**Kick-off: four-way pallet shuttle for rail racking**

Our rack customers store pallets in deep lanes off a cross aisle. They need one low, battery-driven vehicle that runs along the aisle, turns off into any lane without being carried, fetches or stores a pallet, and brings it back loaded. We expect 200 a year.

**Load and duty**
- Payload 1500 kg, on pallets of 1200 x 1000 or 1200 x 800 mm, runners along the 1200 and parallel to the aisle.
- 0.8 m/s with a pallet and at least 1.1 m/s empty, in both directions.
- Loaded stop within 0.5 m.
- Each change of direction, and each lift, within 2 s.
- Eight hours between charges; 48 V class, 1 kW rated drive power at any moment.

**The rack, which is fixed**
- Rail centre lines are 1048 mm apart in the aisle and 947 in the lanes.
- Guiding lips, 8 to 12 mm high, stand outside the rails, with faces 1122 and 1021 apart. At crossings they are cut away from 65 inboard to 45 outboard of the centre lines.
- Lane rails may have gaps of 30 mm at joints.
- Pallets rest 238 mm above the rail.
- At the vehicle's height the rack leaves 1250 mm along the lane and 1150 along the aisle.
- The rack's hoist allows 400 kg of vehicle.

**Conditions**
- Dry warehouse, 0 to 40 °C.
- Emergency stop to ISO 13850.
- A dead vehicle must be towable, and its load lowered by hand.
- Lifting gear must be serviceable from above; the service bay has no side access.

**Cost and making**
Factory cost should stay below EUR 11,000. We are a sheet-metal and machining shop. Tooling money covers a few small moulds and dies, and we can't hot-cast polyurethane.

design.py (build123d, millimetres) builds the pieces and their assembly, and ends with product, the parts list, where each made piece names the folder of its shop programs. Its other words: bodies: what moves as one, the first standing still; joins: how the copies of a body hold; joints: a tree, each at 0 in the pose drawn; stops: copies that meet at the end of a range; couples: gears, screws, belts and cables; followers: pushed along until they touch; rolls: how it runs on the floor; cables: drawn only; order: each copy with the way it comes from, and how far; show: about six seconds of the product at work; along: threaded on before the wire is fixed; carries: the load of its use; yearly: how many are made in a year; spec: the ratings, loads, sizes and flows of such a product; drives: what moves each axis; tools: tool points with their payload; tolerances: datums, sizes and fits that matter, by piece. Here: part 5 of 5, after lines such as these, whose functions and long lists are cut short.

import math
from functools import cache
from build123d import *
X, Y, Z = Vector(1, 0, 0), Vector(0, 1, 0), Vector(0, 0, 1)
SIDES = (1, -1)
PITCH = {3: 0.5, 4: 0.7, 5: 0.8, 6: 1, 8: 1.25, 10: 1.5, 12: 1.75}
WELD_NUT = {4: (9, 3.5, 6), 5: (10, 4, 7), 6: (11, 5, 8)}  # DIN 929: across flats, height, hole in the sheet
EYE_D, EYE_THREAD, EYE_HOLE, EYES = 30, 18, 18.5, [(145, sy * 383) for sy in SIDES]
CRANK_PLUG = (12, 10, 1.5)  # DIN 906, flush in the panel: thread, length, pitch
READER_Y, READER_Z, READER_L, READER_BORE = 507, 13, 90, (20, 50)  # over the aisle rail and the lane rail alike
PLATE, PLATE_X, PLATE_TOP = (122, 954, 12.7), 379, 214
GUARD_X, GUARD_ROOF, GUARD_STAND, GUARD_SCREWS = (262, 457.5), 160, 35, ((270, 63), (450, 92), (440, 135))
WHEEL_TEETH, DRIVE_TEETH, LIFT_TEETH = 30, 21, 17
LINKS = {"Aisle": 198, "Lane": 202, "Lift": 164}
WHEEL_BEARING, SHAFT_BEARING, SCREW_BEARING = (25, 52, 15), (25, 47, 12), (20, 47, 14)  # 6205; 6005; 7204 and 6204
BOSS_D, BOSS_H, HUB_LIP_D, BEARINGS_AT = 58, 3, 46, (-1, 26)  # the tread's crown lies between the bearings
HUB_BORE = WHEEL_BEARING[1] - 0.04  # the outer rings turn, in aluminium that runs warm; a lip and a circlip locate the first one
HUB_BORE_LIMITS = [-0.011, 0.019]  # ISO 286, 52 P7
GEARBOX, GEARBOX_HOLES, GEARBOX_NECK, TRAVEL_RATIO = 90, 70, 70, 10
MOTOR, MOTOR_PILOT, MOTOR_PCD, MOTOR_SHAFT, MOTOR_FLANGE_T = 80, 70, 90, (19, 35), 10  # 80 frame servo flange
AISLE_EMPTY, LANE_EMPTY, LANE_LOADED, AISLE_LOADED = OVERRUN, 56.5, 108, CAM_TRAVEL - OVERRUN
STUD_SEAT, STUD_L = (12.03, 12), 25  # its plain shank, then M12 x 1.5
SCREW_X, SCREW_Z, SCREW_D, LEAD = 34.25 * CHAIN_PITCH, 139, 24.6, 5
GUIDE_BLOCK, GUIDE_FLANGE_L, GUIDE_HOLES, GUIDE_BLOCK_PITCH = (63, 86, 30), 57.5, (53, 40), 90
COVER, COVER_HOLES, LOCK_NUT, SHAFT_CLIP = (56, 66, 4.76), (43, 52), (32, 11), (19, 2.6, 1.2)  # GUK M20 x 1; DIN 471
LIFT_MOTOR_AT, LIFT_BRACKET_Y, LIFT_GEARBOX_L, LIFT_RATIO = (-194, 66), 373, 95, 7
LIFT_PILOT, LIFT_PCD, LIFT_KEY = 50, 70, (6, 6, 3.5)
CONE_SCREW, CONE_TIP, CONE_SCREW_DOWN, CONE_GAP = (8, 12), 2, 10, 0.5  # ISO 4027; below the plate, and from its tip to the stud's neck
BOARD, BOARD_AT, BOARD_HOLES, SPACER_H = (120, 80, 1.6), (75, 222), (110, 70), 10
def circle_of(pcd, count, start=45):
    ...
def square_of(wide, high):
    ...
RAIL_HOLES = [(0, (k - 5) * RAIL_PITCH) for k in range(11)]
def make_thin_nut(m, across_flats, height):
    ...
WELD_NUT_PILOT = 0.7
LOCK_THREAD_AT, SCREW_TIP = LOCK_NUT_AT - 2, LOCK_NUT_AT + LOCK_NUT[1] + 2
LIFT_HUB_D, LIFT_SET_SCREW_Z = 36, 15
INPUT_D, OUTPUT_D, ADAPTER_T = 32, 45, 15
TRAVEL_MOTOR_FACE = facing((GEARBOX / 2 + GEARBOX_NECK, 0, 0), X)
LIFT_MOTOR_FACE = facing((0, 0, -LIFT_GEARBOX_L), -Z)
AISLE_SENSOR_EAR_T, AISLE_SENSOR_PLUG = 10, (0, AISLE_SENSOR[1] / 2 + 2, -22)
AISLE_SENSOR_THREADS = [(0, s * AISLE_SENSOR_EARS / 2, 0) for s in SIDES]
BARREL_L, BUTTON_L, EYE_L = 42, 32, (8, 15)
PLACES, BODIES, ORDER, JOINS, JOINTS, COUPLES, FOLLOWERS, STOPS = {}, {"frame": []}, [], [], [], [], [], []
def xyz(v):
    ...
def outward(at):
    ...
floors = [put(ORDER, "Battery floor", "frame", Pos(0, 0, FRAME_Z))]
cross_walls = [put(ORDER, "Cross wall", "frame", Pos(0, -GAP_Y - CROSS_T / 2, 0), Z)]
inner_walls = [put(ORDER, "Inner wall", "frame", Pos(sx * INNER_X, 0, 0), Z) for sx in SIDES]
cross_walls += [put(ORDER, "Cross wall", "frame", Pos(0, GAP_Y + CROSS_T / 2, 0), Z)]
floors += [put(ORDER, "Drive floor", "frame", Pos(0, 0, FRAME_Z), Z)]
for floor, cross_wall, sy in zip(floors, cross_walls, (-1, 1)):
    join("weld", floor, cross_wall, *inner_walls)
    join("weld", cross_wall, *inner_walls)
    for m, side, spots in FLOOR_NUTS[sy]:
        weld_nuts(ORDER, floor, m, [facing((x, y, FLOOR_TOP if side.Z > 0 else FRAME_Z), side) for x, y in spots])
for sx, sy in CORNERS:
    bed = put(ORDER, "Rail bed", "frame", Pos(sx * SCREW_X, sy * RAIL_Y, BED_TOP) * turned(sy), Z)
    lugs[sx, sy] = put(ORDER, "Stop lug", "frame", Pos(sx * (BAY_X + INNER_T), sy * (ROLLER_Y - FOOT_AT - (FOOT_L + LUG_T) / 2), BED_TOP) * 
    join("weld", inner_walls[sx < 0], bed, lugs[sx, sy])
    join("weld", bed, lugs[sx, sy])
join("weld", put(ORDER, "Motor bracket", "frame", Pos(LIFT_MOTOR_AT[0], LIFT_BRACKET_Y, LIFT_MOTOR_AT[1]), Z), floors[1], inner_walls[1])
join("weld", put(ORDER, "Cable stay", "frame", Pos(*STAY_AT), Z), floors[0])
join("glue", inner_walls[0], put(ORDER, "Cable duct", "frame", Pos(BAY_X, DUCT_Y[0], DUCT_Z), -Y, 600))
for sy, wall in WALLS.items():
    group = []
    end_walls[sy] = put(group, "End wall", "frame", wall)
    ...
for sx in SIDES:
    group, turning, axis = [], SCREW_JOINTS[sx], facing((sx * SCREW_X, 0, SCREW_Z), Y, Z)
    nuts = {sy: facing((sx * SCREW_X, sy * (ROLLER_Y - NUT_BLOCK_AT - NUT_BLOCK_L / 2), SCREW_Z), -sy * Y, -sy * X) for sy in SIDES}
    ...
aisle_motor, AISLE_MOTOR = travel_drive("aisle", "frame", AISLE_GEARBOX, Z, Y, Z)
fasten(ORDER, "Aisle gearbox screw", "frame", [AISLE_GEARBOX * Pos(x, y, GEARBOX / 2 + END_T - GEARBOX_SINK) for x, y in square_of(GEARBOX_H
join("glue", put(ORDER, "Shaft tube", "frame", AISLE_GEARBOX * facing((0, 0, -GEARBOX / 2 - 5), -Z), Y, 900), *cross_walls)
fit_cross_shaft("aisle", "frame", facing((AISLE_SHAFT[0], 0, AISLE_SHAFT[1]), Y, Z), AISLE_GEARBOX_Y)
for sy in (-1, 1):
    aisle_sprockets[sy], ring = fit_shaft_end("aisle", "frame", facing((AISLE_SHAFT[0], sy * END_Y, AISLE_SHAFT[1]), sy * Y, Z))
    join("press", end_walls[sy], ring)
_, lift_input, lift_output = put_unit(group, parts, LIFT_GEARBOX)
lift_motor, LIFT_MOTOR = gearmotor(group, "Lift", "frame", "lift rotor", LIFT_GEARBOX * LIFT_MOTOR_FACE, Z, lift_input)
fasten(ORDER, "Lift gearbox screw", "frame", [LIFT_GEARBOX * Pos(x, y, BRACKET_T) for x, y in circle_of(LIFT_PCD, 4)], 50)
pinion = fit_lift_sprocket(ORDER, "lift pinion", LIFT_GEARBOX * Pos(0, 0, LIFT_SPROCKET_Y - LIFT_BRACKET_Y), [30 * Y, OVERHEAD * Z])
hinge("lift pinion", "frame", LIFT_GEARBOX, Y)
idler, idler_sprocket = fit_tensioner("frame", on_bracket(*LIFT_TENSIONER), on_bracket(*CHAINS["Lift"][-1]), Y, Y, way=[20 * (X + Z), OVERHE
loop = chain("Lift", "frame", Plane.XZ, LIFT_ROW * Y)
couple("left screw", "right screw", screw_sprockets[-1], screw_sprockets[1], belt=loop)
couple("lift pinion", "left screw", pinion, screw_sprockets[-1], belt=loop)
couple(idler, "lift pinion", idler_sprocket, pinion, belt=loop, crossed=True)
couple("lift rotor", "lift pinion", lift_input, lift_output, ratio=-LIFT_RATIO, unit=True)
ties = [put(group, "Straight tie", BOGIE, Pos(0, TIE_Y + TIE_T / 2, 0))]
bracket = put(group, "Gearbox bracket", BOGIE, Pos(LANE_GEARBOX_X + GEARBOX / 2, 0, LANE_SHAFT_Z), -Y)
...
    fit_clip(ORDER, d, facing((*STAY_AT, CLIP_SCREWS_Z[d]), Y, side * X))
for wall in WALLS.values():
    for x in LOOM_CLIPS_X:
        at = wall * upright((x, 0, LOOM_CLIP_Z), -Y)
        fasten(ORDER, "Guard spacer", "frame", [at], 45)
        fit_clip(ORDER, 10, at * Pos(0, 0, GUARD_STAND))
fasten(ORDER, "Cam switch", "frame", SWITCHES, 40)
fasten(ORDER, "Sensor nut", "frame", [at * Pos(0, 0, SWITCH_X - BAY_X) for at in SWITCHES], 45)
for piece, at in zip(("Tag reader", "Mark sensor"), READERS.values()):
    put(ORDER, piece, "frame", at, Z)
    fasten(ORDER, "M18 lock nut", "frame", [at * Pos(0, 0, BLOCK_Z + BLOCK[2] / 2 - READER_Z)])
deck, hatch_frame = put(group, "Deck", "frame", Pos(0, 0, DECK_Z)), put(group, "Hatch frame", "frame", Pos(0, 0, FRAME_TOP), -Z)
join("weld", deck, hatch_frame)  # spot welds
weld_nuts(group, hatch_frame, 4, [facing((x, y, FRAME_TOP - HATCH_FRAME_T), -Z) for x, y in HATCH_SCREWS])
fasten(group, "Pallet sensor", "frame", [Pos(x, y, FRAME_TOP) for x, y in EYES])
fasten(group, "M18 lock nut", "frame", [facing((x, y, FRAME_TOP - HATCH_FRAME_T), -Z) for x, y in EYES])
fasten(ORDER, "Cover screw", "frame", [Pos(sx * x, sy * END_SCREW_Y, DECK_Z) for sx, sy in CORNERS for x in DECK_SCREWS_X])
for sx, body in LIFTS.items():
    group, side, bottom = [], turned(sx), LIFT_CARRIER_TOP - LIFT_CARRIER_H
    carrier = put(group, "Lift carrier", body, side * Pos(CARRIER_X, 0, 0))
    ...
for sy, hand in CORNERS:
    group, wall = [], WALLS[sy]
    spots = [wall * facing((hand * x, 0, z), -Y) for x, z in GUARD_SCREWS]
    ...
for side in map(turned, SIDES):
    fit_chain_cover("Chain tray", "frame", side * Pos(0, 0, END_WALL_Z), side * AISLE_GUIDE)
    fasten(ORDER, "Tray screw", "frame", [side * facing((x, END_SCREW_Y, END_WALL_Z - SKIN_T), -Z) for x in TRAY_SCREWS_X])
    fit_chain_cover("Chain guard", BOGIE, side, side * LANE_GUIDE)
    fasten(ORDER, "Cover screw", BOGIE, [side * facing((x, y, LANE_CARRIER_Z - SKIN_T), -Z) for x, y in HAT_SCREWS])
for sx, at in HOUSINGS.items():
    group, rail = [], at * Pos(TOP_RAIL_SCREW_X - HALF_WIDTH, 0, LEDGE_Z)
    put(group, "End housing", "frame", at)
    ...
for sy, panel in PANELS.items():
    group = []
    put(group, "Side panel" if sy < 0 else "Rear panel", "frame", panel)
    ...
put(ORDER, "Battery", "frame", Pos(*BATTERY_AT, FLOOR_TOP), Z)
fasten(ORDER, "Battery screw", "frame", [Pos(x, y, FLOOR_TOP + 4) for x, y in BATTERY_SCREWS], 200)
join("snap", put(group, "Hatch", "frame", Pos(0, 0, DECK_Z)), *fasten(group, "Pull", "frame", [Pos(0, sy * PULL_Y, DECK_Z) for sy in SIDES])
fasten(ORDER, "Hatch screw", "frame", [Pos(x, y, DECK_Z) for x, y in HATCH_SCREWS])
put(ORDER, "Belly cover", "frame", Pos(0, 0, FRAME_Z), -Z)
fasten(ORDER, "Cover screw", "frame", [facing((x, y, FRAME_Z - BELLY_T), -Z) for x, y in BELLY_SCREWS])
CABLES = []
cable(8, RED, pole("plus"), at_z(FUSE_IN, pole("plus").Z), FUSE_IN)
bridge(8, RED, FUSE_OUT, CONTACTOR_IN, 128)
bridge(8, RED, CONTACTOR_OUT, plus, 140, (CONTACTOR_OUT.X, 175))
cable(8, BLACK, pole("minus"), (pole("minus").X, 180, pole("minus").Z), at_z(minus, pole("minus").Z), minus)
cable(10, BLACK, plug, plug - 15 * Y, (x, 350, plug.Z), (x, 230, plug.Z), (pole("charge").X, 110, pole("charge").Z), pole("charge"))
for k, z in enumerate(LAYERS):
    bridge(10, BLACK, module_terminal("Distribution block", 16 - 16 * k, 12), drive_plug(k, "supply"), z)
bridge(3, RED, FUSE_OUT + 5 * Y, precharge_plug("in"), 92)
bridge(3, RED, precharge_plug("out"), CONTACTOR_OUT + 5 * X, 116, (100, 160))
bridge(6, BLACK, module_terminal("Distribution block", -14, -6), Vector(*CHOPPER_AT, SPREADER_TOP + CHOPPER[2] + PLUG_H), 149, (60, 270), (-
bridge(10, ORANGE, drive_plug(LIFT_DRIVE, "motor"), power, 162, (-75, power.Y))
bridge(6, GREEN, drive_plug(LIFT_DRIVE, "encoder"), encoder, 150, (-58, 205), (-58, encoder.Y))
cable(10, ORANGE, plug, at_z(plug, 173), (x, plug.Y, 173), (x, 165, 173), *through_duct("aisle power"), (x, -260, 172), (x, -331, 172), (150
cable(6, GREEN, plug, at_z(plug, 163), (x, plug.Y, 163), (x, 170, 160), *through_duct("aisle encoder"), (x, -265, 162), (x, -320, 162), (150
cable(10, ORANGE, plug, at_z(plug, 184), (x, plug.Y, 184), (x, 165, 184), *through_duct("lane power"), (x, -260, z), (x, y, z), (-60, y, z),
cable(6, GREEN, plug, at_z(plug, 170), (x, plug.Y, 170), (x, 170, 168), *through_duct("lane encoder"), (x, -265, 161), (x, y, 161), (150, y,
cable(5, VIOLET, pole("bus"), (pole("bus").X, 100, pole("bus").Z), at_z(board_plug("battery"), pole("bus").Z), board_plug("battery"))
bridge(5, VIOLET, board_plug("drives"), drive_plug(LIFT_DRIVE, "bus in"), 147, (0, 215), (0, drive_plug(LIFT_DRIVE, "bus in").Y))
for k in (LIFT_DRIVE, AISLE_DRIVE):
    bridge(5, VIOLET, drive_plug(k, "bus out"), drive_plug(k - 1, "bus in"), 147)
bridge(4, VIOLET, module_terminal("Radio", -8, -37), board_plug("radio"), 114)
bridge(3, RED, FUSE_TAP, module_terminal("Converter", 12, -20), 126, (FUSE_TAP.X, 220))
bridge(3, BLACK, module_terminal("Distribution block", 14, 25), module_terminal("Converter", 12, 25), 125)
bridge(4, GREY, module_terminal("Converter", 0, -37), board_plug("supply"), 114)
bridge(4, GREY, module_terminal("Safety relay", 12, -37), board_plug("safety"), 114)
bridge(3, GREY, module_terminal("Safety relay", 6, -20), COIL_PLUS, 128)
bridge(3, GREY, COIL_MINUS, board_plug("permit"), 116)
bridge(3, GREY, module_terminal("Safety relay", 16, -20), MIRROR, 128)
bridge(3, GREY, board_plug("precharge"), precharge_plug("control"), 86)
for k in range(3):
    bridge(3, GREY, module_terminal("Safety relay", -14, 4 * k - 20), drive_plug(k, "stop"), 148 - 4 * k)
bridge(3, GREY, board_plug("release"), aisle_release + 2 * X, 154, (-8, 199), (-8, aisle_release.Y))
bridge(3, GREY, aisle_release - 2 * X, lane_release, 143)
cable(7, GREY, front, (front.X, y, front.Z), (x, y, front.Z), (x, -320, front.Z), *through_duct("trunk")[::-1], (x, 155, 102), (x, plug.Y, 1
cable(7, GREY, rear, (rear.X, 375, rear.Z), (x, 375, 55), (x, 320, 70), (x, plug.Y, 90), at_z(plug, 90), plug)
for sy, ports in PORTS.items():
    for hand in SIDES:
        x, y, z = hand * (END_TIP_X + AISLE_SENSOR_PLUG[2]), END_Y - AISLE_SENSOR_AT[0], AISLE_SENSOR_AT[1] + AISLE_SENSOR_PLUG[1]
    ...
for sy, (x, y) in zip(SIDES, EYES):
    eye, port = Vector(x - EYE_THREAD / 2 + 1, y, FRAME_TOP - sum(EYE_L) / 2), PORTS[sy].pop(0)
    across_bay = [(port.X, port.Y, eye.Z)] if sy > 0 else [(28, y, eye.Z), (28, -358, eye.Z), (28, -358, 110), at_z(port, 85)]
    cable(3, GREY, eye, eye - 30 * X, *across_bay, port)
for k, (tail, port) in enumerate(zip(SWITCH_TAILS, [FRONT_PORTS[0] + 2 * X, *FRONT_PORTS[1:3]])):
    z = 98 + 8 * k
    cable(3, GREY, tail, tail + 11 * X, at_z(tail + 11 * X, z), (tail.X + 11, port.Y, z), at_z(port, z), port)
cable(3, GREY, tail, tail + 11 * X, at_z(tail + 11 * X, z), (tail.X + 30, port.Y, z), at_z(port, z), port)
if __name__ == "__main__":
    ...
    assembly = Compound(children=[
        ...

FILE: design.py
        *[at * make_thin_nut(EYE_THREAD, 24, 4) for at in PLACES["M18 lock nut"]],  # M18 lock nut
        *[at * make_thin_nut(22, 27, 3) for at in PLACES["Panel nut"]],  # Panel nut
    ])


def made(folder, material, finish, **more):
    return {"folder": folder, "material": material, "finish": finish, **more}


def standard(size, **more):
    return {"bought": size, **more}


def bought(name, grams, finish="steel", tapped=None, **more):
    return {"bought": name, "grams": grams, "finish": finish, **({"threads": tapped} if tapped else {}), **more}


def threads(m, spots, way, depth, male=False, pitch=None):
    return [{"male": male, "d": m, "pitch": pitch or PITCH[m], "from": xyz(at), "to": xyz(Vector(at) + depth * way)} for at in spots]


def motor_threads(face):
    return threads(6, [(face * Pos(x, y)).position for x, y in circle_of(MOTOR_PCD, 4)], -outward(face), ADAPTER_T - 1)


def roller_chain(name):
    links = LINKS[name]
    return bought(f"roller chain ISO 606 06B-1, {links} links", round(3.9 * links), "blackened steel")


def weld_nut(m, grams, finish):
    height = WELD_NUT[m][1]
    return bought(f"weld nut DIN 929 M{m}", grams, finish, threads(m, [(0, 0, height)], -Z, height + WELD_NUT_PILOT))


def spacer_threads(m, height, stud, depth):
    return threads(m, [(0, 0, 0)], -Z, stud, True) + threads(m, [(0, 0, height)], -Z, depth)


STEEL, STAINLESS, ALUMINIUM = "structural steel S355", "stainless steel 304", "aluminium 6061-T6"
FRAME_GREY, PLATE_YELLOW, RIM_YELLOW = "#33363a paint", "#f2dc22 paint", "#e9a12a paint"
TRAVEL_SERVO = "servo motor 48 V 1000 W, 3.18 N m, 3000 rpm, with 3.2 N m brake and absolute encoder"
LIFT_SERVO = "servo motor 48 V 750 W, 2.39 N m, 3000 rpm, with 3.2 N m brake and absolute encoder"
TRAVEL_GEARING = "bevel-planetary gearbox size 90, 10:1, hollow shaft 25.4 H7, clamp hub 19"
LIFT_GEARING = "planetary gearbox size 80, 7:1, shaft 20, clamp hub 19"
BALL_SCREW = "ball screw 25 x 5, right and left hand, with two flanged nuts, wipers and elbow grease nipples"
LINEAR_GUIDE = "linear roller guide size 20, rail 350 tapped from below, two flanged blocks with long-term lubricators, each 46 kN static, static moments 460 N m"
CAM_FOLLOWER, TRACK_ROLLER = "needle cam follower KR 30 PP, sealed, M12 x 1.5", "polyurethane track roller 50 x 14 on an M8 stud"
HUB_BEARING = "deep-groove ball bearing 6205-2RS C3"
THRUST_BEARING = "angular-contact ball bearing 7204 B, sealed, ground for pairing"
IDLER = "idler sprocket 06B-1, 21 teeth, on a sealed ball bearing 25 x 47 x 12"
BARREL_THREAD = threads(12, [(0, 0, 0)], Z, BARREL_L - 8, True, 1)
READER_THREAD = threads(EYE_THREAD, [(0, 0, 0)], Z, READER_L - 8, True, 1)
PANEL_THREAD = threads(22, [(0, 0, 0)], -Z, 15, True, 1)

MOTOR_RPM, TRAVEL_TORQUE, LIFT_TORQUE, OVERLOAD, PAYLOAD = 3000, 3.18, 2.39, 3, 1500
WHEEL_RATING = 7000  # N, a quarter of the gross weight with shock
TRAVEL_GEARS = TRAVEL_RATIO * WHEEL_TEETH / DRIVE_TEETH
WHEEL_TORQUE = round(0.9 * TRAVEL_TORQUE * TRAVEL_GEARS)
CAM_THRUST = round(0.8 * LIFT_TORQUE * LIFT_RATIO * 2 * math.pi / (LEAD / 1000), -2)
TRAVEL_RATING = {"rated": WHEEL_TORQUE, "peak": OVERLOAD * WHEEL_TORQUE, "speed": round(6 * MOTOR_RPM / TRAVEL_GEARS), "brake": True}

product = {
    "name": "Four-way pallet shuttle",
    "yearly": 200,
    "pieces": {
        "Battery floor": made("battery_floor", STEEL, FRAME_GREY),
        "Drive floor": made("drive_floor", STEEL, FRAME_GREY),
        "Cross wall": made("cross_wall", STEEL, FRAME_GREY),
        "Inner wall": made("inner_wall", STEEL, FRAME_GREY),
        "End wall": made("end_wall", STEEL, FRAME_GREY),
        "Rail bed": made("rail_bed", STEEL, FRAME_GREY),
        "Rod holder": made("rod_holder", STEEL, FRAME_GREY),
        "Motor bracket": made("motor_bracket", STEEL, FRAME_GREY),
        "Stop lug": made("stop_lug", STEEL, FRAME_GREY),
        "Cable stay": made("cable_stay", STEEL, FRAME_GREY),
        "Straight tie": made("straight_tie", STEEL, FRAME_GREY),
        "Arched tie": made("arched_tie", STEEL, FRAME_GREY),
        "Gearbox bracket": made("gearbox_bracket", STEEL, FRAME_GREY),
        "Lane carrier": made("lane_carrier", ALUMINIUM, "aluminium"),
        "Lift carrier": made("lift_carrier", ALUMINIUM, "aluminium"),
        "Cam foot": made("cam_foot", ALUMINIUM, "aluminium"),
        "Nut block": made("nut_block", ALUMINIUM, "aluminium"),
        "Bearing block": made("bearing_block", ALUMINIUM, "aluminium"),
        "Corner block": made("corner_block", ALUMINIUM, "aluminium"),
        "Side panel": made("side_panel", ALUMINIUM, "aluminium"),
        "Aisle cap": made("aisle_cap", ALUMINIUM, "aluminium"),
        "Lane cap": made("lane_cap", ALUMINIUM, "aluminium"),
        "Heat spreader": made("heat_spreader", ALUMINIUM, "aluminium"),
        "Top rail": made("top_rail", "aluminium 6063-T6", "aluminium"),
        "Roller arm": made("roller_arm", ALUMINIUM, "black paint"),
        "Panel post": made("panel_post", ALUMINIUM, "black paint"),
        "Trim strip": made("trim_strip", ALUMINIUM, "black paint"),
        "Aisle hub": made("aisle_hub", ALUMINIUM, RIM_YELLOW),
        "Lane hub": made("lane_hub", ALUMINIUM, RIM_YELLOW),
        "Aisle tyre": made("aisle_tyre", "TPU", "black rubber"),
        "Lane tyre": made("lane_tyre", "TPU", "black rubber"),
        "Lifting plate": made("lifting_plate", STEEL, PLATE_YELLOW),
        "Cam": made("cam", "alloy steel 42CrMo4", "blackened steel"),
        "Stub axle": made("stub_axle", "alloy steel 42CrMo4", "blackened steel"),
        "End washer": made("end_washer", STEEL, "zinc steel"),
        "Wheel sprocket": made("wheel_sprocket", "steel C45", "blackened steel"),
        "Drive sprocket": made("drive_sprocket", "steel C45", "blackened steel"),
        "Aisle shaft": made("aisle_shaft", "steel C45", "steel"),
        "Lane shaft": made("lane_shaft", "steel C45", "steel"),
        "Eccentric": made("eccentric", "steel C45", "blackened steel"),
        "Guide rod": made("guide_rod", "hardened shaft steel", "steel"),
        "Bearing cover": made("bearing_cover", STEEL, "zinc steel"),
        "Block shim": made("block_shim", STAINLESS, "stainless steel"),
        "Scraper": made("scraper", ALUMINIUM, "aluminium"),
        "Deck": made("deck", STAINLESS, "stainless steel"),
        "Hatch": made("hatch", STAINLESS, "stainless steel"),
        "Hatch frame": made("hatch_frame", STAINLESS, "stainless steel"),
        "End housing": made("end_housing", STAINLESS, "stainless steel"),

        "Chain tray": made("chain_tray", "aluminium 5052-H32", "black paint"),
        "Chain guard": made("chain_guard", "aluminium 5052-H32", "black paint"),
        "Right wheel guard": made("right_wheel_guard", "aluminium 5052-H32", "black paint"),
        "Left wheel guard": made("left_wheel_guard", "aluminium 5052-H32", "black paint"),
        "Belly cover": made("belly_cover", "galvanised steel DX51D", "zinc steel"),
        "Controller board": made("controller_board", "FR4", "green plastic"),
        "Rear panel": made("rear_panel", ALUMINIUM, "aluminium"),
        "Floating holder": made("floating_holder", "steel C45", "blackened steel"),
        "Plate stud": made("plate_stud", "alloy steel 42CrMo4", "blackened steel"),
        "Chain guide": made("chain_guide", "acetal (POM)", "black plastic"),
        "Buffer backing": made("buffer_backing", STEEL, "zinc steel"),
        "Travel motor": bought(TRAVEL_SERVO, 3500, "black paint"),
        "Travel rotor": bought(TRAVEL_SERVO, 700),
        "Lift motor": bought(LIFT_SERVO, 3000, "black paint"),
        "Lift rotor": bought(LIFT_SERVO, 600),
        "Travel gearbox": bought(TRAVEL_GEARING, 4800, "aluminium", motor_threads(TRAVEL_MOTOR_FACE) + threads(8, [(x, y, GEARBOX / 2) for x, y in square_of(GEARBOX_HOLES, GEARBOX_HOLES)], -Z, 16)),
        "Travel gearbox input": bought(TRAVEL_GEARING, 500),
        "Travel gearbox output": bought(TRAVEL_GEARING, 900),
        "Lift gearbox": bought(LIFT_GEARING, 1600, "aluminium", motor_threads(LIFT_MOTOR_FACE) + threads(6, circle_of(LIFT_PCD, 4), -Z, 13)),
        "Lift gearbox input": bought(LIFT_GEARING, 280),
        "Lift gearbox output": bought(LIFT_GEARING, 480),
        "Ball screw": bought(BALL_SCREW, 2670, tapped=threads(20, [(0, 0, -LOCK_THREAD_AT)], -Z, SCREW_TIP - LOCK_THREAD_AT, True, 1)),
        "Right-hand nut": bought(BALL_SCREW, 380),
        "Left-hand nut": bought(BALL_SCREW, 380),
        "Profile rail": bought(LINEAR_GUIDE, 970, tapped=threads(6, RAIL_HOLES, Z, 10)),
        "Guide block": bought(LINEAR_GUIDE, 470, tapped=threads(6, [(x, y, GUIDE_BLOCK[2]) for x, y in square_of(*GUIDE_HOLES)], -Z, 9.5)),
        "Cam roller stud": bought(CAM_FOLLOWER, 50, tapped=threads(12, [(0, 0, -STUD_SEAT[1])], -Z, STUD_L - STUD_SEAT[1], True, 1.5)),
        "Cam roller": bought(CAM_FOLLOWER, 40),
        "Guide roller stud": bought(TRACK_ROLLER, 25, tapped=threads(8, [(0, 0, 0)], -Z, 14, True)),
        "Guide roller": bought(TRACK_ROLLER, 60, "black plastic"),
        "Dowel": bought("hardened dowel pin ISO 8734 8 x 30", 12),
        "Short dowel": bought("hardened dowel pin ISO 8734 6 x 20", 4),
        "Long dowel": bought("hardened dowel pin ISO 8734 10 x 45", 28),
        "Guide bush": bought("wrapped PTFE-lined plain bush 20 x 23 x 30", 23, "bronze"),
        "Wheel bearing inner": bought(HUB_BEARING, 40),
        "Wheel bearing outer": bought(HUB_BEARING, 90),
        "Shaft bearing inner": standard("BEARING 6005"),
        "Shaft bearing outer": standard("BEARING 6005"),
        "Thrust bearing inner": bought(THRUST_BEARING, 35),
        "Thrust bearing outer": bought(THRUST_BEARING, 75),
        "Floating bearing inner": standard("BEARING 6204"),
        "Floating bearing outer": standard("BEARING 6204"),
        "Lock nut": bought("self-locking slotted nut GUK M20 x 1", 28, "zinc steel", threads(20, [(0, 0, 0)], Z, LOCK_NUT[1], pitch=1)),
        "Shaft clip": bought("circlip DIN 471 20 x 1.2", 1, "blackened steel", material="spring steel", flexible=True),
        "Idler ring": bought(IDLER, 28),
        "Idler sprocket": bought(IDLER, 165, "blackened steel"),
        "Idler spacer": bought("steel spacer ring 25 x 31 x 6", 12),
        "Wheel spacer": bought("steel spacer ring 25 x 31 x 12", 24),
        "Circlip": bought("circlip DIN 472 52 x 2", 8, "blackened steel", material="spring steel", flexible=True),
        "Gearbox key": bought("parallel key 1/4 x 1/4 x 2 inch, round ends", 16),
        "End key": bought("parallel key DIN 6885 B 8 x 7 x 22", 10),
        "Lift key": bought("parallel key DIN 6885 B 6 x 6 x 20", 6),
        "Lift sprocket": bought("sprocket 06B-1, 17 teeth, bore 20 with keyway", 165, "blackened steel", threads(5, [(LIFT_HUB_D / 2, 0, LIFT_SET_SCREW_Z)], -X, 5.2)),
        "Lift chain": roller_chain("Lift"),
        "Aisle chain": roller_chain("Aisle"),
        "Lane chain": roller_chain("Lane"),
        "Edge trim": bought("rubber edge trim for 12 mm plate, 190 long", 10, "black rubber", material="rubber EPDM"),
        "Shaft tube": bought("rigid PVC conduit 40 x 2", 245, "grey plastic", material="PVC"),
        "Cable duct": bought("self-adhesive cable duct 25 x 40, with lid", 75, "grey plastic", material="PVC"),
        "Large cable clip": bought("lined cable clip DIN 3016 for 10 mm", 6, "zinc steel"),
        "Small cable clip": bought("lined cable clip DIN 3016 for 6 mm", 4, "zinc steel"),
        "Buffer": bought("rubber buffer 34 x 76 x 10 on a steel backing plate", 60, "black plastic"),
        "Pull": bought("snap-in recessed pull 108 x 40", 18, "black plastic", material="PA6"),
        "Status light": bought("LED side-glow strip 24 V 4 W", 15, "white plastic"),
        "Side sensor": bought("laser obstacle and distance sensor, 4 m, 24 V 1 W", 60, "stainless steel"),
        "Rescue socket": bought("capped two-pole panel socket 24 V 5 A", 50, "stainless steel"),
        "Aisle sensor": bought("laser obstacle and distance sensor, front mounting, 4 m, 24 V 1 W", 55, "black plastic", threads(4, AISLE_SENSOR_THREADS, -Z, AISLE_SENSOR_EAR_T)),
        "Pallet sensor": bought("short photoelectric sensor M18, 24 V 0.5 W", 15, "black plastic", threads(EYE_THREAD, [(0, 0, 0)], -Z, EYE_L[0], True, 1)),
        "Cam switch": bought("inductive proximity switch M12, range 4 mm, 24 V 0.3 W", 25, "nickel", BARREL_THREAD),
        "Mark sensor": bought("laser sensor M18 for the locating holes in the rails, 24 V 0.7 W", 70, "nickel", READER_THREAD),
        "Tag reader": bought("RFID read head M18, flush in metal, range 35 mm, with CAN, 24 V 1 W", 70, "nickel", READER_THREAD),
        "Antenna": bought("stub antenna 2.4 and 5.8 GHz, M22 mount", 35, "nickel", PANEL_THREAD),
        "Stop button": bought("emergency stop button 22 mm, two break contacts, 24 V 3 A", 40, "red plastic", PANEL_THREAD),
        "Hole plug": bought("blanking plug for 22 mm holes, M22 x 1", 8, "black plastic", PANEL_THREAD),
        "Key switch": bought("key switch 22 mm, off, on and sprung reset, two make contacts, key free in off and on, 60 V 5 A", 60, "nickel", PANEL_THREAD),
        "Battery": bought("LiFePO4 battery 51.2 V 50 Ah with protection board, thermistor and CAN port", 24000, "#27466b paint"),
        "Charge pad": bought("two-pole charging contact pad 60 V 40 A", 220, "black plastic"),
        "Servo drive": bought("servo drive 48 V, bus to 72 V, 30 A rated, 90 A peak, with CAN, quick stop, safe torque off, brake output and release input", 620, "dark grey paint"),
        "Contactor": bought("DC contactor 80 V 150 A with mirror contact, suppressed coil 24 V 4 W", 420, "black plastic"),
        "Precharge module": bought("precharge relay with resistor 4.7 ohm 50 W and bus-ready output, coil 24 V", 110, "aluminium"),
        "Brake chopper": bought("brake chopper 63 V with thermal cut-out and resistor 2.2 ohm, 100 W mean and 1800 W peak", 380, "aluminium"),
        "Fuse holder": bought("fuse holder with fuse 80 V 100 A and a 5 A control tap", 130, "black plastic"),
        "Mounting rail": bought("mounting rail EN 60715 35 x 7.5", 70, "zinc steel"),
        "Safety relay": bought("two-channel safety relay with instant and delayed contacts, monitored reset and feedback loop, 24 V 3 W", 320, "yellow plastic"),
        "Converter": bought("DC converter 48 V to 24 V 120 W with remote on", 480, "aluminium"),
        "Radio": bought("wireless CAN gateway 24 V 5 W", 240, "dark grey plastic"),
        "Distribution block": bought("two-pole distribution block 125 A with four branch fuses 80 V 40 A", 380, "grey plastic"),
        "Junction box": bought("sensor junction box, ten M8 ports and a trunk plug, 24 V", 130, "dark grey plastic"),
        "Motor screw": standard("ISO4762 M6x20"),
        "Lift gearbox screw": standard("ISO10642 M6x20"),
        "Lane gearbox screw": standard("ISO4762 M8x22"),
        "Aisle gearbox screw": standard("ISO4762 M8x20"),
        "Aisle axle screw": standard("ISO10642 M8x20"),
        "Lane axle screw": standard("ISO10642 M8x25"),
        "Wall screw": standard("ISO4762 M10x35"),
        "Bed screw": standard("ISO10642 M6x25"),
        "Tensioner screw": standard("ISO4762 M10x35"),
        "Lane tensioner screw": standard("ISO4762 M10x40"),
        "End screw": standard("ISO10642 M8x20"),
        "Wheel sprocket screw": standard("ISO10642 M6x25"),
        "Tie screw": standard("ISO4762 M10x55"),
        "Tie washer": standard("ISO7089 M10"),
        "Arm screw": standard("ISO4762 M8x50"),
        "Post screw": standard("ISO4762 M8x30"),
        "Block screw": standard("ISO10642 M8x30"),
        "Rail screw": standard("ISO7380 M6x20"),
        "Guide block screw": standard("ISO4762 M6x30"),
        "Cam foot screw": standard("ISO4762 M10x70"),
        "Nut block screw": standard("ISO4762 M8x70"),
        "Nut screw": standard("ISO4762 M6x20"),
        "Bearing block screw": standard("ISO4762 M8x30"),
        "Bearing cover screw": standard("ISO4762 M6x16"),
        "Plate screw": standard("ISO4762 M6x25"),
        "Cone screw": bought("cone-point set screw ISO 4027 M8 x 12", 3, "blackened steel", threads(8, [(0, 0, 0)], -Z, CONE_SCREW[1] - 3, True)),
        "Crank plug": bought("screw plug DIN 906 M12 x 1.5, aluminium", 2, "aluminium", threads(12, [(0, 0, 0)], -Z, CRANK_PLUG[1], True, CRANK_PLUG[2])),
        "Chain guide screw": standard("ISO10642 M4x12"),
        "Chain guide sleeve": bought("headed compression limiter for M4, 8 x 3.1", 1, "zinc steel"),
        "Chain guide nut": standard("ISO10511 M4"),
        "Stop screw": bought("shoulder screw ISO 7379 8 x 16, M6", 13, "blackened steel", threads(6, [(0, 0, 0)], -Z, 11, True)),
        "Rod set screw": standard("ISO4026 M8x8"),
        "Drive set screw": standard("ISO4026 M6x10"),
        "Sprocket set screw": standard("ISO4026 M5x5"),
        "Cover screw": standard("ISO7380 M5x10"),
        "Clip screw": standard("ISO7380 M5x8"),
        "Hatch screw": standard("ISO10642 M4x10"),
        "Tray screw": standard("ISO10642 M4x10"),
        "Panel screw": standard("ISO10642 M6x20"),
        "Trim screw": standard("ISO10642 M4x10", finish="blackened steel"),
        "Panel buffer screw": standard("ISO7380 M6x25", finish="blackened steel"),
        "Aisle buffer screw": standard("ISO7380 M6x12", finish="blackened steel"),
        "Aisle sensor screw": standard("ISO10642 M4x10", finish="stainless steel"),
        "Sensor screw": standard("ISO4762 M3x8"),
        "Battery screw": standard("ISO4762 M6x12"),
        "Spreader screw": standard("ISO4762 M5x14"),
        "Case screw": standard("ISO4762 M4x10"),
        "Mounting rail screw": standard("ISO4762 M4x6"),
        "Junction screw": standard("ISO4762 M5x12"),
        "Charge pad screw": standard("ISO4762 M5x16"),
        "Board screw": standard("ISO4762 M3x6"),
        "Board spacer": bought("hexagon spacer M3 x 10, male and female", 2, "brass", spacer_threads(3, SPACER_H, 6, 7)),
        "Guard spacer": bought("hexagon spacer M5 x 35, male and female", 15, "zinc steel", spacer_threads(5, GUARD_STAND, 8, 10)),
        "M4 weld nut": weld_nut(4, 1, "stainless steel"),
        "M5 weld nut": weld_nut(5, 2, "steel"),
        "M6 weld nut": weld_nut(6, 3, "steel"),
        "Sensor nut": standard("ISO4035 M12x1"),
        "M18 lock nut": bought("lock nut M18 x 1", 7, "nickel", threads(EYE_THREAD, [(0, 0, 0)], Z, 4, pitch=1)),
        "Panel nut": bought("panel nut M22 x 1", 6, "nickel", threads(22, [(0, 0, 0)], Z, 3, pitch=1)),
    },
    "tolerances": {hub: {"features": [{"at": [HUB_BORE / 2, 0, z + WHEEL_BEARING[2] / 2], "size": HUB_BORE_LIMITS} for z in BEARINGS_AT]}
                   for hub in ("Aisle hub", "Lane hub")},
    "bodies": BODIES,
    "joins": JOINS,
    "joints": JOINTS,
    "couples": COUPLES,
    "followers": FOLLOWERS,
    "stops": STOPS,
    "rolls": {"along": [1, 0, 0], "wheels": [[wheel["name"], wheel["tyre"]] for wheel in aisle.values()], "driven_by": "aisle travel"},
    # The travel speeds are those of the empty shuttle; with a pallet over its sensors it is held to 0.8 m/s
    "drives": [
        {"joint": "aisle travel", "by": aisle_motor, **TRAVEL_RATING},
        {"joint": "lane travel", "by": lane_motor, **TRAVEL_RATING},
        {"joint": "cam travel", "by": lift_motor, "rated": CAM_THRUST, "peak": OVERLOAD * CAM_THRUST, "speed": round(MOTOR_RPM / 60 / LIFT_RATIO * LEAD, 1), "brake": True},
    ],
    "tools": [{"on": f"Lifting plate-{k + 1}", "at": [sx * PLATE_X, 0, PLATE_TOP], "payload_kg": PAYLOAD / 2} for k, sx in enumerate(SIDES)],
    "carries": [{"on": ["Lifting plate-1", "Lifting plate-2"], "newtons": round(9.81 * PAYLOAD)}],
    # 48 V rail: battery, 51.2 V, 100 A, by way of the 100 A fuse, the contactor and the distribution block (red and black leads).
    #   The contactor's coil lies between the safety relay's delayed contact (plus) and the board's permit switch (minus), which is
    #   open at rest. After a reset the board has the precharge module fill the drives' capacitors, at 11 A, and gives the permit
    #   only once the module reports the bus ready, at 95 % of the battery. It takes the permit back on a fault and for charging.
    #   The drives' logic already draws on the bus while it fills; if it isn't ready in 0.5 s, the board opens the precharge relay.
    #   The charge pad feeds the battery's own charge port, 25 A up to 58.4 V, which its protection board keeps dead away from the charger.
    # 24 V rail: converter, 5 A, tapped behind the fuse and turned on by the key switch. It feeds the controller board,
    #   and through it the safety relay, radio, sensors and lights.
    # 3.3 V rail: the step-down regulator on the controller board, for its microcontroller and CAN transceiver.
    # Lane, aisle and lift motors: one servo drive each, 30 A rated and 90 A peak, on 2 x 6 mm2 behind its own 40 A fuse (black).
    #   The orange cable carries the phases and the drive's brake output; the green cable brings the encoder to the same drive.
    #   The brake chopper, on the fourth fuse, takes the braking energy that a full or cut-off battery can't: 29 A from 63 V,
    #   which is 4.6 V above the end of a charge and 9 V below the drives' limit.
    # CAN (violet): from the controller board to the battery, to the three drives in a chain, and to the radio with its antenna.
    # Obstacle sensors (two on each of the four faces), pallet sensors, mark sensor, tag reader and cam switches: grey leads to the
    #   junction box of their end, and its trunk to the board's divided inputs and CAN. The status lights run on the same trunks.
    #   The first and the last cam switch both report the aisle wheels: their PNP outputs lie in parallel on one port and one input,
    #   and the lift motor's absolute encoder tells the two ends apart.
    # Stop buttons: both channels to the safety relay (stop category 1). Its instant contacts call each drive's quick stop: 0.3 m
    #   loaded, 0.6 m empty. After 1 s its delayed contacts open the drives' safe-torque-off inputs and the contactor, and the spring
    #   brakes close on standing motors. It resets only from the key's sprung contact, which has a lead of its own to the relay,
    #   and only if the contactor's mirror contact has closed. The key is drawn out for service: the buffers then stand 3 proud of its lock.
    # Rescue sockets: 24 V from outside passes through trunk, board and release lead to the two travel drives' brake-release inputs,
    #   which are behind diodes, so that a dead shuttle can be towed. The lift drive has no such lead: its brake stays shut as a load
    #   brake, with 22 N m at the screws against the 10 that the rated pallet gives. An 8 mm hexagon key, 250 long, put in at either
    #   crank plug slips it with 12 to 36 N m, and the load stops wherever the key is let go.
    # There is no fan: drives and resistors sit on the heat spreader.
    "cables": CABLES,
    "order": ORDER,
    "show": [
        {"move": {"cam travel": LANE_EMPTY}, "seconds": 2.6, "steady": True},
        {"move": {"lane travel": 300}, "seconds": 0.6},
        {"move": {"cam travel": LANE_LOADED}, "seconds": 1.5, "steady": True},
        {"move": {"lane travel": 0}, "seconds": 0.6},
        {"move": {"cam travel": AISLE_LOADED}, "seconds": 2.8, "steady": True},
        {"move": {"aisle travel": 360}, "seconds": 1},
    ],
    "spec": {
        "grams": 300000,
        "volts": 48,  # the class; 16 cells give 51.2
        "watts": 1000,  # one travel motor; the drives work in turn
        "run_hours": 8,  # at a mean of 280 W
        "loads": [{"on": "Aisle hub-1", "newtons": WHEEL_RATING, "way": [0, 0, 1]}],
    },
}
